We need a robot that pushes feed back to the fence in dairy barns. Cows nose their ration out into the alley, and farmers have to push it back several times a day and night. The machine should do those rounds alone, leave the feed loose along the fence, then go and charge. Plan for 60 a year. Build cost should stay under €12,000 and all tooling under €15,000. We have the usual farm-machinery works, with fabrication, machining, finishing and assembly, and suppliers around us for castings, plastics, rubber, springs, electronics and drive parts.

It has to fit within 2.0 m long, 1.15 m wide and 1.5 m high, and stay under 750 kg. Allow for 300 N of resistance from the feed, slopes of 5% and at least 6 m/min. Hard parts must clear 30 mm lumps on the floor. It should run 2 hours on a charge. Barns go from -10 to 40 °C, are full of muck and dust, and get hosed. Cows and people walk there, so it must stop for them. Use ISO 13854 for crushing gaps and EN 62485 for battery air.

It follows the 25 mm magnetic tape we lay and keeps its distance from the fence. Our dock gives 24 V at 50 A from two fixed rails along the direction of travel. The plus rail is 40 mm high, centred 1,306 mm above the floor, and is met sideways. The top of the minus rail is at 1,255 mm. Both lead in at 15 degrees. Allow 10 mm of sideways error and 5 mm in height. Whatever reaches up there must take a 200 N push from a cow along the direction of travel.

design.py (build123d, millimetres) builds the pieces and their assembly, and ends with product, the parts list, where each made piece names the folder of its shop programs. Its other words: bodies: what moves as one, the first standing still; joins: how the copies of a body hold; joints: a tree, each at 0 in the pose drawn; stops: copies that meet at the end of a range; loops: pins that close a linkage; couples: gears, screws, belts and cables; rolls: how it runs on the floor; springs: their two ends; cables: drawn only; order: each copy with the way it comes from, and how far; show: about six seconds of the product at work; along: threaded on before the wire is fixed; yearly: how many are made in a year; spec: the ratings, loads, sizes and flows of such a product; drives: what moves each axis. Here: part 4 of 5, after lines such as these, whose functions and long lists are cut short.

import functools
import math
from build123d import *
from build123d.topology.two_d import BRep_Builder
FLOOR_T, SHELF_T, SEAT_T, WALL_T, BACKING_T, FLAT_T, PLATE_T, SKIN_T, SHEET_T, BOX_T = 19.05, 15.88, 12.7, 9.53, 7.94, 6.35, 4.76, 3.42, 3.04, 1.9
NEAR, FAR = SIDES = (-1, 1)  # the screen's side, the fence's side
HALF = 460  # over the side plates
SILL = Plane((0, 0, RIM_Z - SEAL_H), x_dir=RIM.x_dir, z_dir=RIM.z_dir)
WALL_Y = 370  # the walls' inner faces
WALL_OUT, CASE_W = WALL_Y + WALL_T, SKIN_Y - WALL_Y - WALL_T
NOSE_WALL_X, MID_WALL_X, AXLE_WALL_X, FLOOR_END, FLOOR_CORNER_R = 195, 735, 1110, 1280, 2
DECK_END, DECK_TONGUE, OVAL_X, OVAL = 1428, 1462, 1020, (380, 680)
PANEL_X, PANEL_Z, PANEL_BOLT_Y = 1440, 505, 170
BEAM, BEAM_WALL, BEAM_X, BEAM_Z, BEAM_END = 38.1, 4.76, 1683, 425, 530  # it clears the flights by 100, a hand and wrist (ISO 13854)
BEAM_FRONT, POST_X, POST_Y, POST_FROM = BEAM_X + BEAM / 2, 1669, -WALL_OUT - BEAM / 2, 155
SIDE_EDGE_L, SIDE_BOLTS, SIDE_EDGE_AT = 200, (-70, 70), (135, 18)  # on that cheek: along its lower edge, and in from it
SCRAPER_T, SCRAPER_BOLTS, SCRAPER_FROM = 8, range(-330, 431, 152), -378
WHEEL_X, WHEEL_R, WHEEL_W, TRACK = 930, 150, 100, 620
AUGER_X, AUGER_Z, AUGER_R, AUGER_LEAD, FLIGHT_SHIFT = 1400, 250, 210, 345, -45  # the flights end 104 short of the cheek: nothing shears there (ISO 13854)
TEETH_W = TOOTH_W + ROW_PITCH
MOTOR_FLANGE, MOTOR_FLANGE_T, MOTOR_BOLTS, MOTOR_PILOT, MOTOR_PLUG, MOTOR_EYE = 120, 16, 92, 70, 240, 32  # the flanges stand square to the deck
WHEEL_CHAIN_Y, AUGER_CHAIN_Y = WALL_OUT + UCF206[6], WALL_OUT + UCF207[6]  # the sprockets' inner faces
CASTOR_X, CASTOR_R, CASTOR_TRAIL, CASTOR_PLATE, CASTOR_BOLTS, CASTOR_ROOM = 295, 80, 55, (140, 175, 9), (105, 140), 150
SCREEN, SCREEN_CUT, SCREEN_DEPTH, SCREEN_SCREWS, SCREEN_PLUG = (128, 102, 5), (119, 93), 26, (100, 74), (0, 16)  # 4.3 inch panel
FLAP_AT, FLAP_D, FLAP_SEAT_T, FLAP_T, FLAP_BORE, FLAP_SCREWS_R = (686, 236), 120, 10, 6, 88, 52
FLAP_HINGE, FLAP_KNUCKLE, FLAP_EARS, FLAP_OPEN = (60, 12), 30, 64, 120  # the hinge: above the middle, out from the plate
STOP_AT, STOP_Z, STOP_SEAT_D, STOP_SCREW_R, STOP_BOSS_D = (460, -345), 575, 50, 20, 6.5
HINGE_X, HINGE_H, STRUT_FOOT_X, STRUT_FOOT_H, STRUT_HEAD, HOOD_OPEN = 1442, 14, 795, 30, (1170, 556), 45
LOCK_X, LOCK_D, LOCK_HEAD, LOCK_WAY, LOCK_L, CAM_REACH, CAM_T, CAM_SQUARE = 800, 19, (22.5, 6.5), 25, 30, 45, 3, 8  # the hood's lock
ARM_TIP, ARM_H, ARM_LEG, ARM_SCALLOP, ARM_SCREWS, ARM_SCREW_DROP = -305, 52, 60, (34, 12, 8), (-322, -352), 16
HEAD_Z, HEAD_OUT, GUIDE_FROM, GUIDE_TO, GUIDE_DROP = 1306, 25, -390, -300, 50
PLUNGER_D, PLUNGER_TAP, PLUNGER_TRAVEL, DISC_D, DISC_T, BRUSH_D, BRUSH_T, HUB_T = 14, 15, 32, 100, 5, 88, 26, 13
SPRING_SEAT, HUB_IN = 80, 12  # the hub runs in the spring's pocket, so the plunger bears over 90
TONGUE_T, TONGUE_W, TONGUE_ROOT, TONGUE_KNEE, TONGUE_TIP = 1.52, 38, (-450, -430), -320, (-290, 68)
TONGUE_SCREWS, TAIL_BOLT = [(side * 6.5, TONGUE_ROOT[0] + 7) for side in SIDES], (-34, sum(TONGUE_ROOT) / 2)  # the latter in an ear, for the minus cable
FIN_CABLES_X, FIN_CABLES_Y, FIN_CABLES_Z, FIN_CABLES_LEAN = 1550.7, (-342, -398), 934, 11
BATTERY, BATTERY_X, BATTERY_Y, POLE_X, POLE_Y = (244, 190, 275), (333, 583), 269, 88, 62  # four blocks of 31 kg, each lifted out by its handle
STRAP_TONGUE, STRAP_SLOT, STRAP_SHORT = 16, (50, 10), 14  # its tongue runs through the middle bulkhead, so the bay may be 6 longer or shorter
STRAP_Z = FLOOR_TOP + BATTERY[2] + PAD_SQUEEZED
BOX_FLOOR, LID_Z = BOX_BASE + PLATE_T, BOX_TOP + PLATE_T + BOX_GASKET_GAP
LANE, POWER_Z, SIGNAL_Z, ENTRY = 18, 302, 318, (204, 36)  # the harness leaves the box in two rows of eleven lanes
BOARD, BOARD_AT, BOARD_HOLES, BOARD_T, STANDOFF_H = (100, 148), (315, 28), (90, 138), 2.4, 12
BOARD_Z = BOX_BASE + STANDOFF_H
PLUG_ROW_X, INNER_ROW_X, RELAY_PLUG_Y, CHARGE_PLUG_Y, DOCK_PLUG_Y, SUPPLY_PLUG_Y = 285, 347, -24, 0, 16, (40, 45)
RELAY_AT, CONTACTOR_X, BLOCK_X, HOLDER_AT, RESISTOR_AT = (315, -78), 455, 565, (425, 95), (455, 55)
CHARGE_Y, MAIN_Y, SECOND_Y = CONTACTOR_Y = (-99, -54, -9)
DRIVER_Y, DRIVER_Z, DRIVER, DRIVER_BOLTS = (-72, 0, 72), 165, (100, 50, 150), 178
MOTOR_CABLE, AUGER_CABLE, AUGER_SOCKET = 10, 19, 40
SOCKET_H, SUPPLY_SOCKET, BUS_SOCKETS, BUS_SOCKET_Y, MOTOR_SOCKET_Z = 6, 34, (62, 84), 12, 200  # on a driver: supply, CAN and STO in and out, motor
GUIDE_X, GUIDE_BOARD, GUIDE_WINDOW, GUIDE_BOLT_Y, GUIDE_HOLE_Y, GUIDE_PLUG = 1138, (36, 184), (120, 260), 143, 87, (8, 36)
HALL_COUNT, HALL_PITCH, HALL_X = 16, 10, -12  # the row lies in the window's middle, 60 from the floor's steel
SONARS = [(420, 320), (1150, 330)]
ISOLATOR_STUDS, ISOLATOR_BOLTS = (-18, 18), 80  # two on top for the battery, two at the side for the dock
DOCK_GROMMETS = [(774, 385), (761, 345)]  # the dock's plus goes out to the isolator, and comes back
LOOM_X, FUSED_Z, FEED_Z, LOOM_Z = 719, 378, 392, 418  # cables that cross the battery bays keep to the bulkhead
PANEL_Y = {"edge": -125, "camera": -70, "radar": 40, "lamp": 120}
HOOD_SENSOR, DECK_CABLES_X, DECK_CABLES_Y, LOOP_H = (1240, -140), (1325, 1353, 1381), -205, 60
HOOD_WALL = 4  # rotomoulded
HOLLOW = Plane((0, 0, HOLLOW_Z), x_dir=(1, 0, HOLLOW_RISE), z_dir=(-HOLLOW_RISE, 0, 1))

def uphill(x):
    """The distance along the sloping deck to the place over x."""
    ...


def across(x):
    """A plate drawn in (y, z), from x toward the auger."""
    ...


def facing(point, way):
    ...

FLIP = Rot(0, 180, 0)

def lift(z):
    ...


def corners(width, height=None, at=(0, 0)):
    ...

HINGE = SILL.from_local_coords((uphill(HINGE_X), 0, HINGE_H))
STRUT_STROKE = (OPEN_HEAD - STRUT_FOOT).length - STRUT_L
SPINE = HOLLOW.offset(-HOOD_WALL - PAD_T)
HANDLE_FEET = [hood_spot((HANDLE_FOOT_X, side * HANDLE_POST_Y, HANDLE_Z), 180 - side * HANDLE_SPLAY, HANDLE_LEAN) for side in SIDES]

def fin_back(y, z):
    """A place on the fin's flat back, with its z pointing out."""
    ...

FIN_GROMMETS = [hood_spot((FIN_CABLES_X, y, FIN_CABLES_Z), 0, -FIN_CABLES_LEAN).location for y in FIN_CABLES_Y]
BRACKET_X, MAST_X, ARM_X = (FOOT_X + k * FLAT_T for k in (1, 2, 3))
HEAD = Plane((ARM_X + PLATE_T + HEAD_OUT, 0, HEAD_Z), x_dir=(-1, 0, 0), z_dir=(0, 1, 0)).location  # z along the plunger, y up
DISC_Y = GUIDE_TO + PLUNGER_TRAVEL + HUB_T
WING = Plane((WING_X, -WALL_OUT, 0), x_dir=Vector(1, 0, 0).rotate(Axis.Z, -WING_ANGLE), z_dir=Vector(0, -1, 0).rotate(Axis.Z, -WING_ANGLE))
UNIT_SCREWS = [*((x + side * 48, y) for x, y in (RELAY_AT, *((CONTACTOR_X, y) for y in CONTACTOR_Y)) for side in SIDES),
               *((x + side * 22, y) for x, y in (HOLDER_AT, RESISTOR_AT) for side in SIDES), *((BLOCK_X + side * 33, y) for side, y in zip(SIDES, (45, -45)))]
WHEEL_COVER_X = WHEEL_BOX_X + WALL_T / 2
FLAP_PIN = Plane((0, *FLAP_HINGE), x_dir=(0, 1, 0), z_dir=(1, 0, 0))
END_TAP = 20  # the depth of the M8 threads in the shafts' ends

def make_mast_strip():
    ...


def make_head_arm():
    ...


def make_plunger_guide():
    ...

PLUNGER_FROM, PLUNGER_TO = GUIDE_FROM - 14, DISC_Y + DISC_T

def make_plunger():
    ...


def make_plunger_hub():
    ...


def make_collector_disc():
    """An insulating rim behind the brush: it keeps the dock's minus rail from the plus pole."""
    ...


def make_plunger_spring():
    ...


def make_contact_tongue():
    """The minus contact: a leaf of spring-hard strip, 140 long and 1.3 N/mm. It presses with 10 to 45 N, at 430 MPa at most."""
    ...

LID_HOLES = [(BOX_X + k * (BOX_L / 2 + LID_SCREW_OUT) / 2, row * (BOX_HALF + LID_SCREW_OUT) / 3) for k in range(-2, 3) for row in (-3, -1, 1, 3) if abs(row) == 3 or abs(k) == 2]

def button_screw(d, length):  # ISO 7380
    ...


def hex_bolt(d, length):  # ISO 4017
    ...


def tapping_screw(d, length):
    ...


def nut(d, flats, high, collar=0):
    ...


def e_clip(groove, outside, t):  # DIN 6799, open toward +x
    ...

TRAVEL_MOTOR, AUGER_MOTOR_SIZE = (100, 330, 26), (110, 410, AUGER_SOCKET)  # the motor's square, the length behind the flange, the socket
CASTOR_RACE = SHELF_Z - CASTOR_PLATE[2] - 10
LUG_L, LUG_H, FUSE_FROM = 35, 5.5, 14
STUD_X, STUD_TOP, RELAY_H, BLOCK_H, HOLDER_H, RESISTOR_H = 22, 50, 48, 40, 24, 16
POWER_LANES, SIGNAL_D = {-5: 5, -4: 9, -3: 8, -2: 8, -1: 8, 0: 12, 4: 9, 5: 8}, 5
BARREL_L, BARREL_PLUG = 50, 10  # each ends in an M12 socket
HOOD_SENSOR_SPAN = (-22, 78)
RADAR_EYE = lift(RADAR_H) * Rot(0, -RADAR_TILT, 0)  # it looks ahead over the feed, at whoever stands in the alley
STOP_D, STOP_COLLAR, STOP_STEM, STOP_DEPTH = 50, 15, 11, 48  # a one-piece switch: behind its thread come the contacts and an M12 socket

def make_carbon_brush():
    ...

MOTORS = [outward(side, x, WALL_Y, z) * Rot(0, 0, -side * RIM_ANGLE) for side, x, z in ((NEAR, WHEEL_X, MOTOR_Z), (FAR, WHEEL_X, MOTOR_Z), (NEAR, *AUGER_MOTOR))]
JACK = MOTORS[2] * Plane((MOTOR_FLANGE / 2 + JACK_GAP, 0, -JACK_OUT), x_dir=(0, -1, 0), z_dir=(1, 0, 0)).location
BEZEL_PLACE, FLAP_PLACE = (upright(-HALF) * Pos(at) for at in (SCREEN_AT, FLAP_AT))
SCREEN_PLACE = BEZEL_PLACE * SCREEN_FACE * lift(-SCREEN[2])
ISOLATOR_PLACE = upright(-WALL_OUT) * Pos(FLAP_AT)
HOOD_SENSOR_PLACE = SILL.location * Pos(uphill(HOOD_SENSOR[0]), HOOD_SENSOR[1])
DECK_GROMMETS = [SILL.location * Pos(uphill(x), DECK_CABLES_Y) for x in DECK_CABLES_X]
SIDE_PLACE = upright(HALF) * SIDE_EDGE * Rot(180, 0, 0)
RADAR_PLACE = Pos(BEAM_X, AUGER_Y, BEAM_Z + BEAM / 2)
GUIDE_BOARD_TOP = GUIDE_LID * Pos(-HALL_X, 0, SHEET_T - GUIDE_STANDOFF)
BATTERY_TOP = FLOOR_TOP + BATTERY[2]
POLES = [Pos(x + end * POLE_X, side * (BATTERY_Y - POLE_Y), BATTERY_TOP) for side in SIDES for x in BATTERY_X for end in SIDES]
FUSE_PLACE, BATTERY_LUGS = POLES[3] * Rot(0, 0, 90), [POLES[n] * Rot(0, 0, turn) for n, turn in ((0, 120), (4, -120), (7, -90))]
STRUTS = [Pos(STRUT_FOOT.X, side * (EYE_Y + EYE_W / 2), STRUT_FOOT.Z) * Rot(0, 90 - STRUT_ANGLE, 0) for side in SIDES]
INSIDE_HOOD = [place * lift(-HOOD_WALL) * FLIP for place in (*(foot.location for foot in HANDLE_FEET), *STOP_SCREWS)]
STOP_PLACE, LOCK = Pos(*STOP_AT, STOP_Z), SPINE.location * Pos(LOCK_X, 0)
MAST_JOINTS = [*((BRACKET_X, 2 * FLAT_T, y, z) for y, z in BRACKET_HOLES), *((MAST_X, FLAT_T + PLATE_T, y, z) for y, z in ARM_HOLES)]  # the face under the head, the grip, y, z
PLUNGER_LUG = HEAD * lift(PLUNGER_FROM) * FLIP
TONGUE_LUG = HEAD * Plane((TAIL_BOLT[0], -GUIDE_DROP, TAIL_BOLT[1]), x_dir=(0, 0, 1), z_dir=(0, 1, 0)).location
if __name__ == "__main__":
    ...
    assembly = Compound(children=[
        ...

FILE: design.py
        across(MAST_X) * make_mast_strip(),  # Mast strip-1
        Pos(ARM_X, 0) * make_head_arm(),  # Head arm-1
        *[across(x) * Pos(y, z) * FLIP * hex_bolt(6, 20) for x, grip, y, z in MAST_JOINTS],  # Mast screw
        *[across(x + grip) * Pos(y, z) * nut(6, 10, 5.2, 1.8) for x, grip, y, z in MAST_JOINTS],  # Mast nut
        HEAD * make_plunger_guide(),  # Plunger guide-1
        *[across(ARM_X) * Pos(y, HEAD_Z - ARM_SCREW_DROP) * FLIP * tapping_screw(4.2, 16) for y in ARM_SCREWS],  # Head screw
        HEAD * make_contact_tongue(),  # Contact tongue-1
        *[HEAD * facing((x, -GUIDE_DROP - TONGUE_T, y), (0, -1, 0)) * tapping_screw(4.2, 19) for x, y in TONGUE_SCREWS],  # Tongue screw
        TONGUE_LUG * lift(-TONGUE_T) * FLIP * button_screw(8, 16),  # Tail screw-1
        TONGUE_LUG * lift(2) * nut(8, 13, 6.8, 2.4),  # Tail nut-1
        HEAD * make_plunger(),  # Plunger-1
        HEAD * lift(GUIDE_FROM - 1.3) * e_clip(12, 23, 1.3),  # Plunger clip-1
        HEAD * lift(GUIDE_TO - SPRING_SEAT) * make_plunger_spring(),  # Plunger spring-1
        HEAD * lift(DISC_Y - HUB_T) * make_plunger_hub(),  # Plunger hub-1
        HEAD * lift(DISC_Y) * make_collector_disc(),  # Collector disc-1
        HEAD * lift(PLUNGER_TO) * make_carbon_brush(),  # Carbon brush-1
    ])


# ---- The product
def copies(name, *numbers):
    return [f"{name}-{n}" for n in numbers]


def every(name, count):
    return copies(name, *range(1, count + 1))


def made(material, finish, *names, **more):
    return {name: {"folder": name.lower().replace(" ", "_"), "material": material, "finish": finish, **more} for name in names}


def standard(code, *names):
    return {name: {"bought": code, **({} if code.startswith("NYLON") else {"finish": "stainless steel"})} for name in names}


def unit(what, finish, grams, *threads, **more):
    return {"bought": what, "finish": finish, "grams": grams, **({"threads": list(threads)} if threads else {}), **more}


def thread(male, d, pitch, z0, z1, at=(0, 0)):
    return {"male": male, "d": d, "pitch": pitch, "from": [*at, z0], "to": [*at, z1]}


def spot(place):
    return [round(c, 2) for c in place.position]


def axis(place):
    return [round(c, 4) for c in Plane(place).z_dir]


def put(names, *path):
    """One step: these copies, and their way from their place outward."""
    return {"put": [names] if isinstance(names, str) else list(names), "path": [[round(c, 2) for c in move] for move in path]}


def along(place, length):
    return Plane(place).z_dir * length


def group(name, first, *steps):
    return {"group": name, "steps": [{"put": [first] if isinstance(first, str) else first}, *steps]}


def cable(d, colour, **runs):
    """A cable through the corners given for each body in turn, bent there to 3.4 diameters."""
    way = [(body, Vector(p)) for body, points in runs.items() for p in points]
    legs = [(b[1] - a[1]).normalized() for a, b in zip(way, way[1:])]
    through = [(*way[0], legs[0])]
    for (body, p), before, after in zip(way[1:], legs, legs[1:]):
        back = 3.4 * d * math.tan(math.radians(before.get_angle(after)) / 2)
        through += [(body, p - before * back, before), (body, p + after * back, after)]
    through.append((*way[-1], legs[-1]))
    return {"d": d, "finish": f"{colour} rubber", "through": [[body, [round(c, 2) for c in p], [round(c, 4) for c in v]] for body, p, v in through]}


def signal(lane, low=BOARD_Z + BOARD_T):
    """From the control board's plug, or the relay's terminal, up into a lane of the upper row."""
    return [(PLUG_ROW_X, lane * LANE, low), (PLUG_ROW_X, lane * LANE, SIGNAL_Z)]


def power(lane, x=BLOCK_X, low=BOX_FLOOR + BLOCK_H):
    return [(x, lane * LANE, low), (x, lane * LANE, POWER_Z)]


def over_trough(y0, y1, z=SIGNAL_Z):
    return [(1148, y0, z), (1213, y1, 420), (1305, y1, 488)]


def to_panel(lane, name, x=PANEL_X + FLAT_T + SHEET_T - BARREL_L):
    y = PANEL_Y[name]
    return [*over_trough(lane * LANE, y), (1350, y, PANEL_Z), (x, y, PANEL_Z)]


def to_motor(n, size, back):
    return [spot(MOTORS[n] * Pos(0, -size[0] / 2 - 16 - below, -MOTOR_PLUG)) for below in (back, 0)]


def from_lug(lug, back):
    return [spot(lug * Pos(LUG_L + out, 0, LUG_H + 0.2)) for out in (0, back)]


def through_deck(n, y):
    return [spot(DECK_GROMMETS[n] * Pos(0, y - DECK_CABLES_Y, -38)), *(spot(DECK_GROMMETS[n] * lift(z)) for z in (-38, LOOP_H))]


def from_isolator(n, y):
    """From a stud of the dock's pole up the side bay, and in through the wall as far as y."""
    (x, z), low = DOCK_GROMMETS[n], FLAP_AT[1] + ISOLATOR_STUDS[n]
    return [(FLAP_AT[0] + STUD_OUT, SWITCH_Y, low), (x, SWITCH_Y, low), (x, SWITCH_Y, z), (x, y, z)]


def over_hinge(n, y):
    """The hood's end of a loop. It swings past the frame's end, and lies as far from it with the hood open as shut."""
    p = HINGE + ((DECK_GROMMETS[n] * lift(LOOP_H)).position - HINGE).rotate(Axis.Y, -HOOD_OPEN / 2)
    return round(p.X, 2), y, round(p.Z, 2)


def up_the_fin(n):
    """Tied along the mast's stay, and out at the fin's back."""
    y = FIN_CABLES_Y[n]
    return [over_hinge(n + 1, y), (1375, y, 720), *(spot(FIN_GROMMETS[n] * lift(z)) for z in (-55, 50))]


STUD_Z, RELAY_Z, PLUG_Z, DRIVER_TOP = BOX_FLOOR + STUD_TOP, BOX_FLOOR + RELAY_H, BOARD_Z + BOARD_T, DRIVER_Z + DRIVER[2] / 2 + SOCKET_H
DRIVER_END, SUPPLY_X, CAN_X, STO_X = (MID_WALL_X + WALL_T + x for x in (DRIVER[0] + SOCKET_H, SUPPLY_SOCKET, *BUS_SOCKETS))
FUSED_X, FEED_X = (FLAP_AT[0] + x for x in ISOLATOR_STUDS)
LIVE_X, LOAD_X = (CONTACTOR_X + side * STUD_X for side in SIDES)
LOW_Z, HIGH_Z, HOLDER_Z, LINK_Z, COIL_X, BLOCK_BACK = BOX_FLOOR + 31, BOX_FLOOR + 68, BOX_FLOOR + HOLDER_H, STUD_Z - 5, CONTACTOR_X - 40, BLOCK_X - 25
STUD_OUT = 38

SWITCH_Y, SWITCH_Z, EDGE_X, EDGE_TOP = -WALL_OUT - 32, FLAP_AT[1] + STUD_OUT, BEAM_FRONT + 10, BEAM_Z + 15
RADAR_PLUG = RADAR_PLACE * RADAR_EYE * across(-17 - BARREL_PLUG)

# Rails: 24 V from four 6 V 200 Ah gel blocks in series, through a 100 A fuse and the isolator's first pole to two main contactors in series
#   (16 mm2; 60 A, 105 A for a moment). The second closes 0.5 s after the first, when 10 ohms across it have charged the drivers;
#   switched 24 V from it to the fuse block (30 A for each travel driver, 50 A for the auger's);
#   logic 24 V, 1.4 A, from the live stud through a 3 A fuse with a cut-off at 22 V to the control board, which makes 5 V and 3.3 V;
#   charging, 50 A, from the brush through the isolator's second pole, the block's 63 A fuse and the charge contactor, back through its shunt
#   and the tongue. With the isolator off, neither battery nor dock reaches the box.
# Dock: a fused lead from the brush's side of that contactor tells the board that the dock's voltage is there, and feeds the board when the
#   battery is flat. Only then does it close the contactor; it opens it when the shunt, read over CAN, shows that the current has ceased.
# Travel motors, 250 W (12 A, limited to 25 A): a driver each on a 6 mm2 pair, and a hybrid cable of 10 with 2.5 mm2 phases, brake and encoder.
# Auger motor, 750 W (37 A, 74 A for a moment): a driver on a 10 mm2 pair, and a hybrid cable of 19 with 10 mm2 phases, brake and Hall sensors,
#   on M40 plugs for 70 A. In a jam the driver stops it and turns it back a quarter turn; its brake is released by hand through the deck's oval.
# Drivers: CAN from the control board and STO from the safety relay, looped from one to the next.
# Screen and guide board (RS-232; the guide board runs on the control board's 5 V), sonars, camera, lamp with sounder: a cable each.
# Stop button and hood sensor: a cable each to the safety relay's latching inputs. It takes off the drivers' torque and drops both
#   main contactors; all three brakes fall in. It is reset at the screen, and only if both contactors' mirror contacts have closed.
#   STO, the first contactor and the second have an output each; the second's has the on-delay.
# Radar, and the three safety edges in series: a cable each to its self-resetting inputs. They take off the torque and set the brakes, and leave the
#   contactors in. When all has been clear for 3 s the relay tells the board, which sounds for 2 s and goes on with the round; after three
#   trips of an edge in one place it waits, and calls the farmer's phone.
# The radar's fields are a corridor as wide as the body, above the feed: from 1 m it slows the robot, by way of the relay's cable to the board,
#   and from 0.5 m it stops it.
# The harness is tied to the frame and the hood every 200 mm; plugs, and ring lugs inside the box, are left undrawn
CABLES = [
    cable(8, "red", frame=[*(spot(FUSE_PLACE * Pos(x, 0, FUSED_Z - BATTERY_TOP)) for x in (FUSE_FROM, -30)), (FUSED_X, -320, FUSED_Z), (FUSED_X, SWITCH_Y, FUSED_Z), (FUSED_X, SWITCH_Y, SWITCH_Z)]),
    cable(8, "red", frame=[*power(-3, LIVE_X, STUD_Z), (690, MAIN_Y, POWER_Z), (LOOM_X, -90, 275), (LOOM_X, -130, 275), (LOOM_X, -200, FEED_Z), (LOOM_X, SWITCH_Y, FEED_Z),
                           (FEED_X, SWITCH_Y, 310), (FEED_X, SWITCH_Y, SWITCH_Z)]),
    cable(8, "black", frame=[*from_lug(BATTERY_LUGS[0], 27), *from_lug(BATTERY_LUGS[1], 27)[::-1]]),
    cable(8, "black", frame=[*power(5), (POLES[7].position.X, 5 * LANE, POWER_Z), *from_lug(BATTERY_LUGS[2], 30)[::-1]]),
    cable(8, "red", frame=[(LOAD_X - 4, MAIN_Y + 4, LINK_Z), (LIVE_X + 4, SECOND_Y - 4, LINK_Z)]),
    *[cable(8, "red", frame=[(LOAD_X + 6, y, LINK_Z), (BLOCK_BACK - 30, y, LINK_Z), (BLOCK_BACK, y, LOW_Z)]) for y in (SECOND_Y, CHARGE_Y)],
    cable(8, "red", frame=[(LIVE_X, CHARGE_Y + 6, LINK_Z), (LIVE_X, MAIN_Y - 6, LINK_Z)]),
    *[cable(3, "red", frame=[(CONTACTOR_X + side * STUD_X, SECOND_Y + 6, LINK_Z), *((RESISTOR_AT[0] + side * 10, RESISTOR_AT[1], z) for z in (LINK_Z, BOX_FLOOR + RESISTOR_H))]) for side in SIDES],
    *[cable(POWER_LANES[y // LANE], "black", frame=[*power(y // LANE), (SUPPLY_X, y, POWER_Z), (SUPPLY_X, y, DRIVER_TOP)]) for y in DRIVER_Y],
    *[cable(MOTOR_CABLE, "orange", frame=[(DRIVER_END, y, MOTOR_SOCKET_Z), (WHEEL_X + 17, y, MOTOR_SOCKET_Z), *to_motor(n, TRAVEL_MOTOR, 75)]) for n, y in enumerate(DRIVER_Y[::2])],
    cable(AUGER_CABLE, "orange", frame=[(DRIVER_END, 0, MOTOR_SOCKET_Z), (1040, 0, MOTOR_SOCKET_Z), *to_motor(2, AUGER_MOTOR_SIZE, 190)]),
    cable(SIGNAL_D, "violet", frame=[*signal(5), (CAN_X, 5 * LANE, SIGNAL_Z), (CAN_X, DRIVER_Y[2] + BUS_SOCKET_Y, DRIVER_TOP)]),
    cable(SIGNAL_D, "yellow", frame=[*power(-5, INNER_ROW_X, RELAY_Z), (STO_X, -5 * LANE, POWER_Z), (STO_X, DRIVER_Y[0] - BUS_SOCKET_Y, DRIVER_TOP)]),
    *[cable(SIGNAL_D, colour, frame=[(x, y, DRIVER_TOP + up) for y, ups in ((a + BUS_SOCKET_Y, (0, 25)), (b - BUS_SOCKET_Y, (25, 0))) for up in ups])
      for x, colour in ((CAN_X, "violet"), (STO_X, "yellow")) for a, b in zip(DRIVER_Y, DRIVER_Y[1:])],
    cable(3, "red", frame=[(LIVE_X - 6, MAIN_Y, LINK_Z), (395, MAIN_Y, LINK_Z), (395, 70, LINK_Z), (LIVE_X, HOLDER_AT[1], LINK_Z), (LIVE_X, HOLDER_AT[1], HOLDER_Z)]),
    cable(3, "red", frame=[(INNER_ROW_X, SUPPLY_PLUG_Y[0], PLUG_Z), (INNER_ROW_X, SUPPLY_PLUG_Y[0], STUD_Z), (HOLDER_AT[0] - 8, HOLDER_AT[1], STUD_Z), (HOLDER_AT[0] - 8, HOLDER_AT[1], HOLDER_Z)]),
    cable(3, "black", frame=[(INNER_ROW_X, SUPPLY_PLUG_Y[1], PLUG_Z), (INNER_ROW_X, SUPPLY_PLUG_Y[1], LOW_Z), (BLOCK_BACK, SUPPLY_PLUG_Y[1], LOW_Z)]),
    cable(4, "violet", frame=[(INNER_ROW_X, DOCK_PLUG_Y, PLUG_Z), (INNER_ROW_X, DOCK_PLUG_Y, LOW_Z), (BLOCK_BACK, DOCK_PLUG_Y, LOW_Z)]),
    cable(4, "grey", frame=[(INNER_ROW_X, RELAY_PLUG_Y, PLUG_Z), (INNER_ROW_X, RELAY_PLUG_Y, HIGH_Z), (INNER_ROW_X, -65, HIGH_Z), (INNER_ROW_X, -65, RELAY_Z)]),
    cable(4, "grey", frame=[(INNER_ROW_X, CHARGE_PLUG_Y, PLUG_Z), (INNER_ROW_X, CHARGE_PLUG_Y, LOW_Z), (385, CHARGE_Y, LOW_Z), (COIL_X, CHARGE_Y, LOW_Z)]),
    cable(4, "grey", frame=[(RELAY_AT[0] + 40, MAIN_Y, LOW_Z - 8), (COIL_X, MAIN_Y, LOW_Z - 8)]),
    cable(4, "grey", frame=[(RELAY_AT[0] + 40, -65, LOW_Z - 16), (385, -65, LOW_Z - 16), (385, SECOND_Y, LOW_Z - 16), (COIL_X, SECOND_Y, LOW_Z - 16)]),
    cable(SIGNAL_D, "grey", frame=[*signal(-1), (LOOM_X, -LANE, SIGNAL_Z), (LOOM_X, -LANE, LOOM_Z), (LOOM_X, -WALL_OUT - 20, LOOM_Z),
                                   *(spot(SCREEN_PLACE * Pos(*SCREEN_PLUG, -SCREEN_DEPTH - back)) for back in (30, 0))]),
    cable(SIGNAL_D, "grey", frame=[*signal(2), (GUIDE_X - HALL_X + GUIDE_PLUG[0], GUIDE_PLUG[1], SIGNAL_Z), spot(GUIDE_BOARD_TOP * Pos(GUIDE_PLUG))]),
    cable(SIGNAL_D, "grey", frame=[*signal(4), (LOOM_X, 4 * LANE, SIGNAL_Z), (LOOM_X, 4 * LANE, LOOM_Z), (LOOM_X, WALL_OUT + 20, LOOM_Z),
                                   *((SONARS[0][0], HALF - BARREL_L - back, SONARS[0][1]) for back in (20, 0))]),
    cable(SIGNAL_D, "grey", frame=[*signal(3), (SONARS[1][0], 3 * LANE, SIGNAL_Z), (SONARS[1][0], 200, SONARS[1][1]), (SONARS[1][0], HALF - BARREL_L, SONARS[1][1])]),
    *[cable(SIGNAL_D, "grey", frame=[*signal(lane), *to_panel(lane, name)]) for lane, name in ((-2, "camera"), (1, "lamp"))],
    cable(SIGNAL_D, "yellow", frame=[(337, -56, RELAY_Z), (337, -56, 300), (337, 0, 300), (400, 0, SIGNAL_Z), *to_panel(0, "radar", 1490), *(spot(RADAR_PLUG * lift(z)) for z in (-30, 0))]),
    cable(SIGNAL_D, "yellow", frame=[*signal(-3, RELAY_Z), *to_panel(-3, "edge", 1490), *((x, PANEL_Y["edge"], z) for x, z in ((1620, 462), (EDGE_X, 462), (EDGE_X, EDGE_TOP)))]),
    cable(3, "yellow", frame=[(EDGE_X, -360, BEAM_Z - 15), (EDGE_X, -360, 370), (EDGE_X, POST_Y + 15, 370)]),
    cable(3, "yellow", frame=[*(spot(SIDE_PLACE * Pos(SIDE_EDGE_L / 2 + out, 0, 10)) for out in (0, 15)), *((x, HALF + 10, z) for x, z in ((1648, 462), (EDGE_X, 462), (EDGE_X, EDGE_TOP)))]),
    cable(SIGNAL_D, "yellow", frame=[*signal(-4, RELAY_Z), *over_trough(-4 * LANE, HOOD_SENSOR[1])[:2], spot(HOOD_SENSOR_PLACE * lift(-52)), spot(HOOD_SENSOR_PLACE * lift(HOOD_SENSOR_SPAN[0]))]),
    cable(SIGNAL_D, "yellow", frame=[*signal(-5, RELAY_Z), *over_trough(-5 * LANE, DECK_CABLES_Y)[:2], *through_deck(0, DECK_CABLES_Y)[1:]],
          hood=[over_hinge(0, STOP_AT[1]), (900, STOP_AT[1], 540), (*STOP_AT, 500), (*STOP_AT, STOP_Z - STOP_DEPTH)]),
    cable(8, "black", frame=[*power(-1), (1030, -LANE, POWER_Z), (1030, -205, POWER_Z), *over_trough(-205, -265, POWER_Z), *through_deck(1, -265)],
          hood=[*up_the_fin(0), (1630, -372, 1080), (1630, -372, 1150), *from_lug(TONGUE_LUG, 35)[::-1]]),
    cable(8, "red", frame=[*from_isolator(0, -225), (850, -225, POWER_Z), *over_trough(-225, -285, POWER_Z), *through_deck(2, -285)],
          hood=[*up_the_fin(1), (1630, -398, 1080), (1630, -398, 1130), (1680, -360, 1220)], plunger=from_lug(PLUNGER_LUG, 30)[::-1]),
    cable(8, "red", frame=[*from_isolator(1, -170), (870, -130, POWER_Z), (870, -2 * LANE, POWER_Z), *power(-2)[::-1]]),
]

STEEL, GREY, FRAME_GREY, ZINC = "mild steel S235", "#747d88 paint", "#3a3d42 paint", "zinc steel"
FRAME_PIECES = ["Floor", "Near wall", "Far wall", "Bearing seat", "Auger hanger", "Inner wall", "Castor well", "Nose bulkhead", "Middle bulkhead", "Axle bulkhead", "Shelf", "Trough",
                "Guard beam", "Guard post", "Front plate", "Case brow", "Near case floor", "Case end", "Hinge lug", "Strut lug", "Lifting lug", "Jack lug", "Lock keeper"]
TRAVEL_UNIT = "brushless DC gear motor 24 V 250 W, 1600 rpm, 100:1, with encoder and brake with hand release, IP65"
AUGER_UNIT = "brushless DC gear motor 24 V 750 W, 1500 rpm, 15:1, with Hall sensors and brake with hand release, M40 socket, IP65"
DRIVER_UNIT = "brushless servo driver 24 V 40 A, 80 A peak, CAN, two-channel STO, brake output"
CASTOR_UNIT, WHEEL_UNIT = "heavy swivel castor 160 x 50, offset 55, polyurethane, 600 kg", "drive wheel 300 x 100, solid rubber on cast iron, bore 30 with keyway"
STOP_UNIT = "one-piece emergency stop switch, 22 mm, 2 NC, 24 V 3 A, with guard and M12 socket, IP67"
STRUT_UNIT, LOCK_UNIT = "gas spring 8/18, 160 stroke, 523 between eyes, 130 N, end-damped in any position", "stainless cam lock 19 x 30 with key and detents, IP65"
SCREEN_UNIT, ISOLATOR_UNIT = "touch screen 4.3 inch, 24 V 5 W, RS-232, IP65", "two-pole battery isolator switch 48 V 2 x 200 A, with detents, IP66"
FLANGE_THREADS = [*(thread(False, 10, 1.5, 0, -MOTOR_FLANGE_T, p) for p in corners(MOTOR_BOLTS)),
                  {**thread(False, 8, 1.25, 0, 0), "from": [0, MOTOR_FLANGE / 2, -MOTOR_FLANGE_T / 2], "to": [0, MOTOR_FLANGE / 2 - MOTOR_EYE, -MOTOR_FLANGE_T / 2]}]
BARREL = thread(True, 30, 1.5, 0, BARREL_PLUG - BARREL_L)


def output_thread(chain_y):
    end = chain_y + TEETH_W - WALL_Y - 0.3
    return thread(False, 8, 1.25, end, end - END_TAP)


PIECES = {
    **made(STEEL, FRAME_GREY, *FRAME_PIECES, "Auger tube", "Auger hub", "Shield disc", "Flight"),
    **made(STEEL, FRAME_GREY, "Deck", threads=[thread(False, 18, 1, 0, PLATE_T, (uphill(HOOD_SENSOR[0]), HOOD_SENSOR[1]))]),
    **made(STEEL, GREY, "Near side plate", "Toe plate", "Far side plate", "Nose band", "Tab", "Cup", "Drive cover", "Cover spacer", "Sensor panel", "Box base", "Control box", "Box side", "Box rim"),
    **made(STEEL, ZINC, "Scraper bar", "Wing bar", "Wing holder", "Axle spacer", "End washer", "Battery strap", "Wheel cover", "Mast stay", "Fin plate"),
    **made("structural steel S355", ZINC, "Hood spine", "Mast foot", "Mast bracket", "Mast strip", "Head arm"),
    **made("PC", "clear", "Box lid"),
    **made("steel C45", ZINC, "Axle", "Drive stub", "Tail stub"),
    **made("stainless steel 304", "stainless steel", "Pivot pin", "Guide lid"),
    **made("rubber EPDM", "black rubber", "Scraper", "Floor flap"),
    **made("foam", "black rubber", "Cover gasket", "Stop gasket", "Guide gasket", "Box gasket", "Battery pad"),  # closed-cell EPDM
    **made("PA12", GREY, "Screen bezel", "Flap seat", "Round flap"),
    **made("PA12", "black plastic", "Handle", "Guide tray", "Plunger guide"),
    **made("PA12", "#221c9a paint", "Stop seat"),
    **made("HDPE", "#221c9a plastic", "Hood"),
    **made("brass C360", "brass", "Plunger"),
    **made("acetal (POM)", "dark grey plastic", "Plunger hub"), **made("acetal (POM)", "light grey plastic", "Collector disc"),
    **made("stainless steel 304", "stainless steel", "Plunger spring"),
    **made("phosphor bronze", "tin", "Contact tongue"),
    **made("FR4", "green plastic", "Control board", "Guide board"),
    **standard("ISO7380 M3x6", "Board screw", "Guide board screw"), **standard("ISO7380 M4x10", "Screen screw"), **standard("ISO7380 M4x16", "Lid screw"), **standard("ISO7380 M5x12", "Cam screw"),
    **standard("ISO7380 M6x10", "Panel screw"), **standard("ISO7380 M6x16", "Tab screw", "Side screw", "Cover screw", "Box screw"),
    **standard("ISO7380 M6x20", "Spine screw", "Wing screw", "Foot screw"), **standard("ISO7380 M6x25", "Scraper screw"),
    **standard("ISO7380 M8x16", "Tail screw"), **standard("ISO7380 M8x20", "End screw"),
    **standard("ISO4762 M4x8", "Unit screw"), **standard("ISO4762 M5x12", "Isolator screw", "Driver screw", "Edge screw", "Radar screw"),
    **standard("ISO4762 M5x20", "Guide screw"), **standard("ISO4762 M8x55", "Cup screw"), **standard("ISO4017 M6x12", "Wheel cover bolt"), **standard("ISO4017 M6x20", "Mast screw"),
    **standard("ISO4017 M8x12", "Strap bolt", "Pole screw"), **standard("ISO4017 M8x16", "Holder bolt"), **standard("ISO4017 M8x25", "Foot bolt"),
    **standard("ISO4017 M8x40", "Pull screw", "Jack screw"), **standard("ISO4017 M10x25", "Wheel bearing bolt", "Motor bolt"),
    **standard("ISO4017 M12x25", "Castor bolt"), **standard("ISO4017 M12x30", "Auger bearing bolt"), **standard("ROD M12x850", "Tie rod"),
    **standard("TAPPING 3.5x11", "Seat screw"), **standard("TAPPING 3.5x13", "Bezel screw"),
    **standard("TAPPING 3.5x16", "Stop screw"), **standard("TAPPING 4.2x16", "Head screw"),
    **standard("TAPPING 4.2x19", "Handle screw", "Tongue screw"), **standard("ISO7089 M4", "Small washer"), **standard("NYLON M8", "Pivot washer"),
    **standard("ISO7089 M8", "Cup washer"), **standard("ISO7089 M10", "Motor washer"), **standard("ISO7089 M12", "Castor washer", "Rod washer"), **standard("ISO4035 M8", "Jack nut"),
    **standard("ISO7040 M6", "Mast nut"), **standard("ISO7040 M8", "Tail nut", "Foot nut"), **standard("ISO7040 M12", "Rod nut"),
    **standard("CLINCH M6", "Cover nut", "Spine nut"), **standard("STANDOFF M3x12", "Standoff"), **standard("STANDOFF M3x22", "Guide standoff"),
    **standard("DIN6799 6", "Pivot clip"), **standard("DIN6799 12", "Plunger clip"),
    "Flap pin": unit("grooved pin ISO 8740 4 x 60, A2", "stainless steel", 5.9),
    "Wheel key": unit("parallel key DIN 6885 A 8 x 7 x 70", "steel", 30), "Sprocket key": unit("parallel key DIN 6885 B 8 x 7, cut to 24", "steel", 10),
    "Hub key": unit("parallel key DIN 6885 A 10 x 8 x 45", "steel", 27),
    "Foot sleeve": unit("spacer sleeve 6.4 x 12 x 4, A2", "stainless steel", 2.6), "Cam washer": unit("large washer ISO 7093 5.3 x 15 x 1.2, A2", "stainless steel", 1.5),
    "Lid sleeve": unit("headed compression limiter for M4, 7 x 10, A2", "stainless steel", 2.5), "Tab washer": unit("extra large washer ISO 7094 6.6 x 22 x 2, A2", "stainless steel", 5.5),
    "Lock housing": unit(LOCK_UNIT, "stainless steel", 50, thread(True, LOCK_D, 1, 0, -LOCK_L)), "Lock barrel": unit(LOCK_UNIT, "stainless steel", 35, thread(False, 5, 0.8, 0.2 - LOCK_L - CAM_T, 10 - LOCK_L)),
    "Lock cam": unit("ramped cam 45 for a cam lock, square 8", "stainless steel", 19), "Lock nut": unit("lock nut M19 x 1", "stainless steel", 4, thread(False, LOCK_D, 1, 0, 4)),
    "Lock pad": unit("rubber washer EPDM 23 x 36 x 2.5", "black rubber", 1.8, material="rubber EPDM"),
    "Air grille": unit("snap-in air grille 70", "black plastic", 14, material="PP"),
    "Tube cap": unit("ribbed plug for square tube 38.1 x 4.76", "black plastic", 10, material="LDPE"), "Bearing cap": unit("closed end cap for UCF207", "black plastic", 35, material="PP"),
    "Spine washer": unit("large washer ISO 7093 6.4 x 18 x 1.6, A2", "stainless steel", 2.8), "Spine sleeve": unit("spacer sleeve 6.4 x 8 x 10, A2", "stainless steel", 1.4),
    "Sensor nut": unit("lock nut M30 x 1.5", "nickel", 17, thread(False, 30, 1.5, 0, 5)),
    "Stop nut": unit("ring nut M22 x 1.5 for push buttons", "black plastic", 1, thread(False, 22, 1.5, 0, 4)),
    "Hood sensor nut": unit("lock nut M18 x 1", "nickel", 8, thread(False, 18, 1, 0, 4)),
    "Hood pad": unit("rubber washer EPDM 8 x 18 x 2.5", "black rubber", 0.6, material="rubber EPDM"),
    "Small pad": unit("rubber washer EPDM 4.3 x 12 x 2.5", "black rubber", 0.3, material="rubber EPDM"),
    **{f"{name} grommet": unit(f"rubber membrane grommet 16, gripping cables of 5 to 9, for a wall of {t:.0f}", "black rubber", 2, material="rubber EPDM")
       for name, t in (("Wall", WALL_T), ("Deck", PLATE_T), ("Sheet", SHEET_T), ("Fin", HOOD_WALL))},
    "Cable entry": unit("rubber cable entry plate, 22 ways, IP65", "black rubber", 70, material="rubber EPDM"),
    "Seal base": unit("self-adhesive EPDM strip 14 x 9, cut from the roll", "black rubber", 630, material="rubber EPDM"),
    **{name: unit("self-adhesive soft foam strip 14 x 10, 2 kPa, cut from the roll", "black rubber", grams, material="foam") for name, grams in (("Hood seal", 30), ("Hinge seal", 3))},
    "Wheel bearing": unit("flange bearing unit UCF206, sealed", "#2f4f3f paint", 800), "Wheel bearing ring": unit("flange bearing unit UCF206, sealed", "steel", 250),
    "Auger bearing": unit("flange bearing unit UCF207, triple-lip seals", "#2f4f3f paint", 1100), "Auger bearing ring": unit("flange bearing unit UCF207, triple-lip seals", "steel", 350),
    "Tyre": unit(WHEEL_UNIT, "black rubber", 2900, material="rubber NR"), "Wheel centre": unit(WHEEL_UNIT, FRAME_GREY, 8400, material="cast iron"),
    "Castor plate": unit(CASTOR_UNIT, ZINC, 2000), "Castor fork": unit(CASTOR_UNIT, ZINC, 1600), "Castor wheel": unit(CASTOR_UNIT, "#b8702a plastic", 2300),
    "Travel motor": unit(TRAVEL_UNIT, "black paint", 11500, *FLANGE_THREADS), "Travel output": unit(TRAVEL_UNIT, "steel", 600, output_thread(WHEEL_CHAIN_Y)),
    "Auger motor": unit(AUGER_UNIT, "black paint", 15300, *FLANGE_THREADS), "Auger output": unit(AUGER_UNIT, "steel", 620, output_thread(AUGER_CHAIN_Y)),
    "Sprocket": unit("sprocket 08B-2, 34 teeth, hardened, with taper bush 30, 25 long", "blackened steel", 1900),
    "Pinion": unit("sprocket 08B-2, 17 teeth, hardened, with taper bush 25, 25 long", "blackened steel", 450),
    "Wheel chain": unit("roller chain 08B-2, lube-free, 64 links", "blackened steel", 1100), "Auger chain": unit("roller chain 08B-2, lube-free, 78 links", "blackened steel", 1340),
    "Strut tube": unit(STRUT_UNIT, "black paint", 170), "Strut rod": unit(STRUT_UNIT, "chrome", 140),
    "Battery": unit("gel battery 6 V 200 Ah, 244 x 190 x 275, with handle", "#55585c plastic", 31000, *(thread(False, 8, 1.25, BATTERY[2], BATTERY[2] - 18, (side * POLE_X, POLE_Y)) for side in SIDES)),
    "Battery link": unit("insulated copper cell connector 35 mm2, M8, 74 between holes", "black plastic", 35), "Pole cap": unit("insulating cap for an M8 pole screw", "black rubber", 3, material="rubber EPDM"),
    "Main fuse": unit("battery terminal fuse 58 V 100 A with holder", "red plastic", 60), "Cable lug": unit("crimp cable lug 16 mm2, M8", "tin", 12),
    "Isolator": unit(ISOLATOR_UNIT, "black plastic", 340), "Isolator knob": unit(ISOLATOR_UNIT, "red plastic", 25),
    "Contactor": unit("sealed DC contactor 100 A, 200 A for a minute, coil 24 V, with mirror contact", "black plastic", 380),
    "Safety relay": unit("configurable safety relay 24 V, two channels, two inputs with manual and two with automatic restart, feedback loop, three separate outputs, one with an on-delay", "yellow plastic", 220),
    "Precharge resistor": unit("aluminium-clad resistor 10 ohm 25 W", "aluminium", 16),
    "Logic fuse": unit("blade fuse 32 V 3 A in a screw-down battery guard, cut-off at 22 V", "black plastic", 45),
    "Fuse block": unit("fuse block 32 V with negative bus and CAN shunt monitor, 30 A, 30 A, 50 A, 63 A, 3 A", "black plastic", 520),
    "Motor driver": unit(f"{DRIVER_UNIT}, M23 motor socket, IP65", "aluminium", 900), "Auger driver": unit(f"{DRIVER_UNIT}, M40 motor socket, IP65", "aluminium", 1000),
    "Touch screen": unit(SCREEN_UNIT, "#39424e plastic", 230, *(thread(False, 4, 0.7, -SCREEN_DEPTH, 9 - SCREEN_DEPTH, p) for p in corners(*SCREEN_SCREWS))),
    "Screen glass": unit(SCREEN_UNIT, "#3f6699 plastic", 20),
    "Sonar": unit("ultrasonic sensor M30, 24 V, 2 m, IP67", "black plastic", 110, BARREL), "Camera": unit("barrel camera M30, 24 V 3 W, with wireless link, IP67", "black plastic", 120, BARREL),
    "Signal lamp": unit("LED signal lamp with sounder M30, 24 V 2 W, IP67", "orange plastic", 90, BARREL),
    "Hood sensor": unit("inductive safety sensor M18, 24 V", "nickel", 90, thread(True, 18, 1, *HOOD_SENSOR_SPAN[::-1])),
    "Safety edge": unit("safety edge switch 24 V on an aluminium rail, 900 long", "black rubber", 1070), "Corner edge": unit("safety edge switch 24 V on an aluminium rail, 230 long", "black rubber", 275),
    "Side edge": unit("safety edge switch 24 V on an aluminium rail, 200 long", "black rubber", 240),
    "Safety radar": unit("safety radar sensor 24 V 3 W, PL d, beam 100 x 20 degrees with a corridor field, two OSSD and a warning output, IP67", "yellow plastic", 280),
    "Stop housing": unit(STOP_UNIT, "yellow plastic", 45, thread(True, 22, 1.5, 0, -STOP_STEM)), "Stop button": unit(STOP_UNIT, "red plastic", 14), "Stop guard": unit(STOP_UNIT, "clear", 9),
    "Carbon brush": unit("copper-graphite contact pad 88 mm, 100 A, with M8 stud", "#2b3140 paint", 480, thread(True, 8, 1.25, 0, -12)),
}

WALLS = ["Near wall-1", "Far wall-1"]
BULKHEADS = ["Nose bulkhead-1", "Middle bulkhead-1"]
WELDS = [  # MIG: fillets, stitched and sealed along the long seams; the flights, the bearing seat and the toe are butt-welded
    *(("Floor-1", name) for name in (*WALLS, *BULKHEADS, *every("Axle bulkhead", 2), *every("Inner wall", 2), "Trough-1", "Near case floor-1")),
    *((wall, name) for wall in WALLS for name in (*BULKHEADS, "Trough-1", "Front plate-1", "Deck-1")),
    *(("Near wall-1", f"{name}-1") for name in ("Guard beam", "Guard post", "Jack lug", "Case brow", "Near case floor", "Bearing seat")),
    *(("Auger hanger-1", f"{name}-1") for name in ("Guard beam", "Deck", "Front plate", "Trough")),
    *(("Guard beam-1", name) for name in ("Trough-1", *copies("Lifting lug", 3, 4))),
    *((wall, BULKHEADS[1]) for wall in every("Inner wall", 2)), *(("Shelf-1", name) for name in BULKHEADS),
    *zip([*WALLS, *every("Inner wall", 2)], every("Axle bulkhead", 2) * 2), *zip(WALLS, every("Case end", 2)), *(("Castor well-1", name) for name in ("Floor-1", "Shelf-1")),
    *(("Drive cover-1", name) for name in every("Cover spacer", 4)),
    *(("Deck-1", name) for name in (*BULKHEADS, *every("Hinge lug", 2), *every("Strut lug", 2), *every("Lifting lug", 2), "Lock keeper-1")),
    *zip(["Near side plate-1"] * 3 + ["Far side plate-1"] * 3 + ["Nose band-1"] * 6, every("Tab", 12)), *(("Near side plate-1", name) for name in (*every("Cup", 2), "Toe plate-1")),
    *((wall, name) for wall in ("Control box-1", "Box side-1") for name in ("Box base-1", "Box rim-1")), ("Control box-1", "Box side-1"),
    *(("Mast stay-1", name) for name in ("Hood spine-1", "Fin plate-1")),
    *(("Auger tube-1", name) for name in (*every("Auger hub", 2), *every("Flight", 8))), ("Auger hub-1", "Shield disc-1"),
    *((f"Flight-{n}", f"Flight-{n + 1}") for n in (1, 2, 3, 5, 6, 7)),
]
# The lid's screws go in dry, since thread locker cracks polycarbonate
JOINS = [
    *([*pair, "weld"] for pair in WELDS),
    *([name, sheet, "press"] for sheet, names in (("Near side plate-1", every("Cover nut", 4)), ("Hood spine-1", every("Spine nut", 6)),
                                                  ("Box base-1", every("Standoff", 4)), ("Guide lid-1", every("Guide standoff", 2)), ("Flap seat-1", ["Flap pin-1"])) for name in names),
    *([name, BULKHEADS[0], "snap"] for name in every("Air grille", 2)),
    *([*pair, "press"] for pair in (*zip(every("Tube cap", 2), ("Guard beam-1", "Guard post-1")), *zip(every("Pole cap", 8), every("Pole screw", 8)), ("Bearing cap-1", "Auger bearing-2"))),
    ["Seal base-1", "Deck-1", "glue"], *([name, "Seal base-1", "glue"] for name in ("Hood seal-1", "Hinge seal-1")),
    ["Cover gasket-1", "Drive cover-1", "glue"], ["Guide gasket-1", "Guide tray-1", "glue"], ["Box gasket-1", "Box rim-1", "glue"],
    *([f"Battery pad-{n + 1}", f"Battery strap-{n // 2 + 1}", "glue"] for n in range(4)),
]

UP, DOWN, BACK, AHEAD = Vector(0, 0, 700), Vector(0, 0, -700), Vector(-700, 0, 0), Vector(700, 0, 0)
OUT = {side: Vector(0, side, 0) for side in SIDES}


def wheel_steps(n, side):
    """The frame hangs by its lugs just over the wheel, which stands on the ground. The axle comes from the middle; all else is slid on to it."""
    out, inner, outer = OUT[side], 2 * n - 1, 2 * n
    middle, bolts = (out * -210, UP), 8 * n - 7
    return [
        put([f"Tyre-{n}", f"Wheel centre-{n}"], DOWN), group(f"axle {n}", f"Axle-{n}", put(f"Wheel key-{n}", (-side * 40, 0, 0))), put(f"@axle {n}", *middle),
        put(f"Axle spacer-{n}", out * 200), put([f"Wheel bearing-{outer}", f"Wheel bearing ring-{outer}"], out * 200), put(copies("Wheel bearing bolt", *range(bolts + 4, bolts + 8)), out * 200),
        put([f"Wheel bearing-{inner}", f"Wheel bearing ring-{inner}"], *middle), put(copies("Wheel bearing bolt", *range(bolts, bolts + 4)), *middle),
    ]


def stub_steps(n, side, stub, *more):
    out = OUT[side] * 250
    return [
        group(stub, f"{stub}-1", put(f"Hub key-{n}", (-side * 50, 0, 0)), *more), put(f"@{stub}", out * 4),
        put([f"Auger bearing-{n}", f"Auger bearing ring-{n}"], out), put(copies("Auger bearing bolt", *range(4 * n - 3, 4 * n + 1)), out),
    ]


def chain_steps(n, side, motor, chain_name, *way):
    out, four = OUT[side] * 200, range(4 * n - 3, 4 * n + 1)
    return [
        put(motor, *way, UP), put(copies("Motor washer", *four), out), put(copies("Motor bolt", *four), out),
        put(f"Sprocket key-{n}", (-side * 15, 0, 0), out), put([f"Sprocket-{n}", f"Pinion-{n}"], out),
        put(copies("End washer", n, n + 3), out), put(copies("End screw", n, n + 3), out), {"put": [chain_name], "in_place": "wound"},
    ]


def strap_steps(n, tilt=13):
    """The tongue goes in with the strap tilted; then its other end swings down."""
    swing = {"at": [MID_WALL_X, 0, STRAP_Z + SHEET_T], "axis": [0, 1, 0], "angle": tilt}
    return [group(f"strap {n}", f"Battery strap-{n}", put(copies("Battery pad", 2 * n - 1, 2 * n), DOWN)),
            {**put(f"@strap {n}", Vector(-STRAP_TONGUE - 6, 0, 0).rotate(Axis.Y, tilt), UP), "turn": swing}]


def pivot_steps(*numbers):
    steps = []
    for n in numbers:
        out = OUT[SIDES[(n - 1) % 2]]
        steps += [put(f"Pivot washer-{n}", UP), put(f"Pivot pin-{n}", out * -110, *([(-60, 0, 0)] if n in (3, 4) else []), UP), put(f"Pivot clip-{n}", UP)]
    return steps


def fitted(name, numbers, places, length=60):
    return [put(f"{name}-{n}", along(place, length)) for n, place in zip(numbers, places)]


INWARD = OUT[FAR] * 150
ORDER = [
    group("crate", BULKHEADS[1], put(every("Inner wall", 2), AHEAD), put("Shelf-1", BACK), put(BULKHEADS[0], BACK),
          *(put(name, OUT[side] * 200) for names in (every("Axle bulkhead", 2), WALLS) for name, side in zip(names, SIDES))),
    {"put": ["Floor-1"]}, put("Castor well-1", UP), put("@crate", UP), put("Trough-1", OUT[FAR] * 900), put("Bearing seat-1", OUT[NEAR] * 200),
    put("Guard beam-1", AHEAD), put(["Front plate-1", "Jack lug-1"], UP), put("Auger hanger-1", OUT[FAR] * 200), put(["Near case floor-1", "Guard post-1"], OUT[NEAR] * 200),
    put(["Case brow-1", *every("Case end", 2)], UP), put("Deck-1", UP), put([*every("Hinge lug", 2), *every("Strut lug", 2), *every("Lifting lug", 4), "Lock keeper-1"], UP),
    put(["Castor plate-1", "Castor fork-1", "Castor wheel-1"], DOWN), put(every("Castor washer", 4), DOWN), put(every("Castor bolt", 4), DOWN),
    *wheel_steps(1, NEAR), *wheel_steps(2, FAR),
    *(step for n, side in enumerate(SIDES, 1) for step in (put(f"Wheel cover-{n}", OUT[side] * -240, (0, 0, 100), (OVAL_X - WHEEL_COVER_X, 0, 0), UP),
                                                          put(copies("Wheel cover bolt", 2 * n - 1, 2 * n), OUT[side] * -150, (70, 0, 0), UP))),
    group("auger", "Auger tube-1", *(put(f"Flight-{4 * start + k + 1}", UP * (-1) ** (k + start)) for start in (0, 1) for k in range(4)),
          *(put(f"Auger hub-{n}", OUT[side] * 150) for n, side in enumerate(SIDES, 1)), put("Shield disc-1", OUT[NEAR] * 150)),
    put("@auger", AHEAD + DOWN), *stub_steps(1, NEAR, "Drive stub", put("Tie rod-1", INWARD)), *stub_steps(2, FAR, "Tail stub"),
    *(put(name, OUT[FAR] * 200) for name in ("Rod washer-1", "Rod nut-1", "Bearing cap-1", "Tube cap-1")), put("Tube cap-2", UP), put(every("Air grille", 2), BACK),
    group("guide lid", "Guide lid-1", put([*every("Guide standoff", 2), "Sheet grommet-3"], UP), put("Guide board-1", DOWN), put(every("Guide board screw", 2), DOWN)),
    group("guide", "Guide tray-1", put("Guide gasket-1", UP), put("@guide lid", UP)), put("@guide", (0, 0, 22), (-60, 0, 0), UP), put(every("Guide screw", 2), UP),
    group("jack", "Jack screw-1", put("Jack nut-1", along(JACK, -100))), put("@jack", along(JACK, 20), OUT[FAR] * 200, (-200, 0, 0), UP),
    put([*every("Motor driver", 2), "Auger driver-1"], (150, 0, 0), UP), put(every("Driver screw", 6), (200, 0, 0), UP),
    *chain_steps(1, NEAR, ["Travel motor-1", "Travel output-1"], "Wheel chain-1", OUT[FAR] * 200),
    *chain_steps(2, FAR, ["Travel motor-2", "Travel output-2"], "Wheel chain-2", OUT[NEAR] * 75, (130, 0, 0), OUT[NEAR] * 140),
    *chain_steps(3, NEAR, ["Auger motor-1", "Auger output-1"], "Auger chain-1", OUT[FAR] * 200), put(every("Pull screw", 2), SILL.z_dir * 300),
    put("Scraper-1", DOWN), put("Scraper bar-1", DOWN), put(every("Scraper screw", len(SCRAPER_BOLTS)), (30, 0, 0), DOWN),
    group("wing", "Wing holder-1", put("Floor flap-1", WING.z_dir * -100), put("Wing bar-1", WING.z_dir * -100), put(every("Wing screw", 2), WING.z_dir * -100)),
    put("@wing", OUT[NEAR] * 250), put(every("Holder bolt", 2), OUT[NEAR] * 250),
    put(every("Wall grommet", 5), OUT[NEAR] * 200), put(copies("Wall grommet", 6, 7), OUT[FAR] * 200), put(every("Deck grommet", 3), SILL.z_dir * 300),
    put(["Isolator-1", "Isolator knob-1"], OUT[NEAR] * 200), put(every("Isolator screw", 2), OUT[NEAR] * 200),
    group("box", "Box base-1", put("Control box-1", UP), put("Box side-1", UP), put("Box rim-1", UP), put(every("Standoff", 4), DOWN), put("Cable entry-1", AHEAD),
          put("Control board-1", UP), put(every("Board screw", 4), UP), put(["Safety relay-1", *every("Contactor", 3), "Logic fuse-1", "Precharge resistor-1", "Fuse block-1"], UP),
          put(every("Unit screw", len(UNIT_SCREWS)), UP), put("Box gasket-1", UP), put("Box lid-1", UP),
          put(every("Lid sleeve", len(LID_HOLES)), UP), put(every("Lid screw", len(LID_HOLES)), UP)),
    put("@box", UP), put(every("Box screw", 4), UP), put(every("Battery", 4), UP),
    *strap_steps(1), *strap_steps(2), put(every("Strap bolt", 2), (60, 0, 0), UP),
    put(["Main fuse-1", *every("Battery link", 2), *every("Cable lug", 3)], UP), put(every("Pole screw", 8), UP), put(every("Pole cap", 8), UP),
    group("panel", "Sensor panel-1", put(["Camera-1", "Signal lamp-1", *every("Sheet grommet", 2)], AHEAD), put(copies("Sensor nut", 3, 4), BACK)),
    put("@panel", AHEAD), put(every("Panel screw", 2), AHEAD), put(["Safety edge-1", "Corner edge-1"], AHEAD), put(every("Edge screw", 5), AHEAD),

    put("Side edge-1", OUT[FAR] * 200), put(copies("Edge screw", 6, 7), OUT[FAR] * 200), put("Safety radar-1", UP), put(every("Radar screw", 2), UP),
    put("Hood sensor-1", along(HOOD_SENSOR_PLACE, 300)), put("Hood sensor nut-1", along(HOOD_SENSOR_PLACE, 300)),
    group("screen", "Screen bezel-1", put(["Touch screen-1", "Screen glass-1"], along(SCREEN_PLACE, 100)), put(every("Screen screw", 4), along(SCREEN_PLACE, -100))),
    group("flap", "Flap seat-1", put("Round flap-1", -INWARD), put("Flap pin-1", AHEAD)),
    group("near side", "Near side plate-1", put([*every("Tab", 3), *every("Cup", 2), "Toe plate-1"], INWARD), put(every("Cover nut", 4), INWARD),
          put("@screen", along(SCREEN_PLACE, 150)), put(every("Bezel screw", 4), INWARD), put("@flap", -INWARD), put(every("Seat screw", 3), INWARD)),
    group("far side", "Far side plate-1", put(copies("Tab", 4, 5, 6), -INWARD), put(every("Sonar", 2), INWARD), put(every("Sensor nut", 2), -INWARD)),
    group("nose", "Nose band-1", put(copies("Tab", *range(7, 13)), UP)),
    put("@near side", OUT[NEAR] * 250), put(every("Cup washer", 2), OUT[NEAR] * 250), put(every("Side screw", 3) + every("Cup screw", 2), OUT[NEAR] * 250),
    put("@far side", OUT[FAR] * 250), put(copies("Side screw", 4, 5, 6, 7), OUT[FAR] * 250),
    put("@nose", (0, 0, -50), BACK), put(every("Tab washer", 12), SILL.z_dir * 400), put(every("Tab screw", 12), SILL.z_dir * 400),
    group("cover", "Drive cover-1", put(every("Cover spacer", 4), INWARD), put("Cover gasket-1", INWARD)),
    put("@cover", -INWARD), put(every("Cover screw", 4), -INWARD), put("Seal base-1", UP), put(["Hood seal-1", "Hinge seal-1"], UP),
    group("spine", "Hood spine-1", put("Mast stay-1", OUT[NEAR] * 400), put("Fin plate-1", along(fin_back(0, 0), 200)),
          put(every("Spine nut", 6), SPINE.z_dir * -200), put(["Lock housing-1", "Lock barrel-1"], SPINE.z_dir * 200),
          *(put(name, SPINE.z_dir * -200) for name in ("Lock nut-1", "Lock cam-1", "Cam washer-1", "Cam screw-1"))),
    put("@spine", SPINE.x_dir * 18, UP), *pivot_steps(1, 2),
    put(["Strut tube-1", "Strut rod-1"], OUT[NEAR] * 30, UP), put(["Strut tube-2", "Strut rod-2"], OUT[FAR] * 30, UP), *pivot_steps(3, 4, 5, 6),
    put([*every("Hood pad", 6), "Lock pad-1"], UP),
    group("head", "Plunger guide-1", put("Contact tongue-1", DOWN), put(every("Tongue screw", 2), DOWN), put("Plunger spring-1", INWARD),
          put("Plunger-1", INWARD * 2), put("Plunger clip-1", UP), put("Plunger hub-1", INWARD), put("Collector disc-1", INWARD), put("Carbon brush-1", INWARD),
          put("Tail screw-1", DOWN), put("Cable lug-5", UP), put("Tail nut-1", UP), put("Cable lug-4", -INWARD), put("Pole screw-9", -INWARD)),
    group("mast", "Mast strip-1", put("Mast bracket-1", BACK), put("Head arm-1", AHEAD), put(every("Mast screw", 8), BACK),
          put(every("Mast nut", 8), AHEAD), put("@head", AHEAD), put(every("Head screw", 2), BACK)),
    group("stop", "Stop seat-1", put(["Stop housing-1", "Stop button-1", "Stop guard-1"], UP), put("Stop nut-1", DOWN)),
    group("hood", "Hood-1", *fitted("Small pad", range(1, 7), (*INSIDE_HOOD, *(foot.location for foot in HANDLE_FEET))), *fitted("Small washer", range(1, 5), INSIDE_HOOD),
          put("Handle-1", BACK), *fitted("Handle screw", (1, 2), INSIDE_HOOD),
          put("Stop gasket-1", UP), put("@stop", UP), *fitted("Stop screw", (1, 2), INSIDE_HOOD[2:]), put(every("Fin grommet", 2), along(FIN_GROMMETS[0], 200))),
    put("@hood", along(Rot(0, 8, 0), 6), along(Rot(0, 20, 0), 900)), put(every("Spine sleeve", 6), HOLLOW.z_dir * 700), put(copies("Hood pad", *range(7, 13)), UP),
    put(every("Spine washer", 6), UP), put(every("Spine screw", 6), HOLLOW.z_dir * 700),
    put(every("Foot sleeve", 4), along(fin_back(0, 0), 200)), put("Mast foot-1", AHEAD), put(every("Foot screw", 4), along(fin_back(0, 0), 200)),
    put("@mast", AHEAD), put(every("Foot bolt", 2), (-60, 0, 0), UP), put(every("Foot nut", 2), AHEAD),
]


def wheel_body(n):
    return [*(f"{name}-{n}" for name in ("Tyre", "Wheel centre", "Axle", "Wheel key", "Axle spacer", "Sprocket", "Sprocket key", "End washer", "End screw")),
            *copies("Wheel bearing ring", 2 * n - 1, 2 * n)]


def pinion_body(n, output):
    return [output, f"Pinion-{n}", f"End washer-{n + 3}", f"End screw-{n + 3}"]


def hinge(name, on, at, way=(0, 1, 0), moves=None, **more):
    return {"name": name, "type": "hinge", "on": on, "moves": moves or name, "at": [round(c, 3) for c in at], "axis": list(way), **more}


def slide(name, on, place, span, way=1, **more):
    return {"name": name, "type": "slide", "on": on, "moves": name, "at": spot(place), "axis": [way * c for c in axis(place)], "range": span, **more}


SIDE_NAMES = ("near", "far")
product = {
    "name": "Autonomous barn feed pusher",
    "yearly": 60,
    "pieces": PIECES,
    "bodies": {
        "frame": ["Floor-1"],
        "near wheel": wheel_body(1), "far wheel": wheel_body(2),
        "near pinion": pinion_body(1, "Travel output-1"), "far pinion": pinion_body(2, "Travel output-2"), "auger pinion": pinion_body(3, "Auger output-1"),
        "auger": ["Auger tube-1", *every("Auger hub", 2), "Shield disc-1", *every("Flight", 8), "Drive stub-1", "Tail stub-1", *every("Hub key", 2),
                  *every("Auger bearing ring", 2), "Sprocket-3", "Sprocket key-3", "End washer-3", "End screw-3", "Tie rod-1", "Rod washer-1", "Rod nut-1"],
        "castor": ["Castor fork-1"], "castor wheel": ["Castor wheel-1"],
        "hood": ["Hood-1", "Hood spine-1", *every("Spine nut", 6), *every("Hood pad", 12), *every("Spine sleeve", 6), *every("Spine washer", 6), *every("Spine screw", 6),
                 *copies("Pivot pin", 5, 6), *copies("Pivot washer", 5, 6), *copies("Pivot clip", 5, 6), "Lock housing-1", "Lock nut-1", "Lock pad-1",
                 "Handle-1", *every("Small pad", 6), *every("Small washer", 4), *every("Handle screw", 2), "Stop gasket-1", "Stop seat-1", *every("Stop screw", 2),
                 "Stop housing-1", "Stop button-1", "Stop guard-1", "Stop nut-1", *every("Fin grommet", 2), "Mast stay-1", "Fin plate-1", "Mast foot-1", *every("Foot screw", 4), *every("Foot sleeve", 4),
                 *every("Foot bolt", 2), *every("Foot nut", 2), "Mast bracket-1", "Mast strip-1", "Head arm-1", *every("Mast screw", 8), *every("Mast nut", 8), "Plunger guide-1", *every("Head screw", 2),
                 "Contact tongue-1", *every("Tongue screw", 2), "Tail screw-1", "Cable lug-5", "Tail nut-1", "Plunger spring-1"],
        "plunger": ["Plunger-1", "Plunger clip-1", "Plunger hub-1", "Collector disc-1", "Carbon brush-1", "Cable lug-4", "Pole screw-9"],
        "flap": ["Round flap-1"], "isolator": ["Isolator knob-1"], "latch": ["Lock barrel-1", "Lock cam-1", "Cam washer-1", "Cam screw-1"],
        **{f"{name} strut": [f"Strut tube-{n}"] for n, name in enumerate(SIDE_NAMES, 1)}, **{f"{name} rod": [f"Strut rod-{n}"] for n, name in enumerate(SIDE_NAMES, 1)},
    },
    "joins": JOINS,
    "joints": [
        *(hinge(f"{name} wheel", "frame", (WHEEL_X, side * TRACK / 2, WHEEL_R)) for name, side in zip(SIDE_NAMES, SIDES)),
        hinge("auger", "frame", (AUGER_X, 0, AUGER_Z)),
        *(hinge(f"{name} pinion", "frame", place.position) for name, place in zip((*SIDE_NAMES, "auger"), MOTORS)),
        hinge("castor", "frame", (CASTOR_X, 0, CASTOR_RACE), (0, 0, 1)), hinge("castor wheel", "castor", (CASTOR_X - CASTOR_TRAIL, 0, CASTOR_R)),
        # the gas springs don't grip: they push the open hood against their own end stops
        hinge("hood", "frame", HINGE, range=[0, HOOD_OPEN], holds_by=["Strut rod-1", "Strut tube-1"], after={"latch": 90}),
        hinge("latch", "hood", LOCK.position, axis(LOCK), holds_by=["Lock barrel-1", "Lock housing-1"]),
        *(hinge(f"{name} strut", "frame", place.position) for name, place in zip(SIDE_NAMES, STRUTS)),
        *(slide(f"{name} rod", f"{name} strut", place, [0, round(STRUT_STROKE, 2)]) for name, place in zip(SIDE_NAMES, STRUTS)),
        hinge("flap", "frame", (FLAP_PLACE * FLAP_PIN.location).position, (-1, 0, 0), range=[0, FLAP_OPEN], holds_by="hand"),
        hinge("isolator", "frame", ISOLATOR_PLACE.position, holds_by=["Isolator knob-1", "Isolator-1"]),
        slide("plunger", "hood", HEAD * lift(GUIDE_TO), [0, PLUNGER_TRAVEL], -1),
    ],
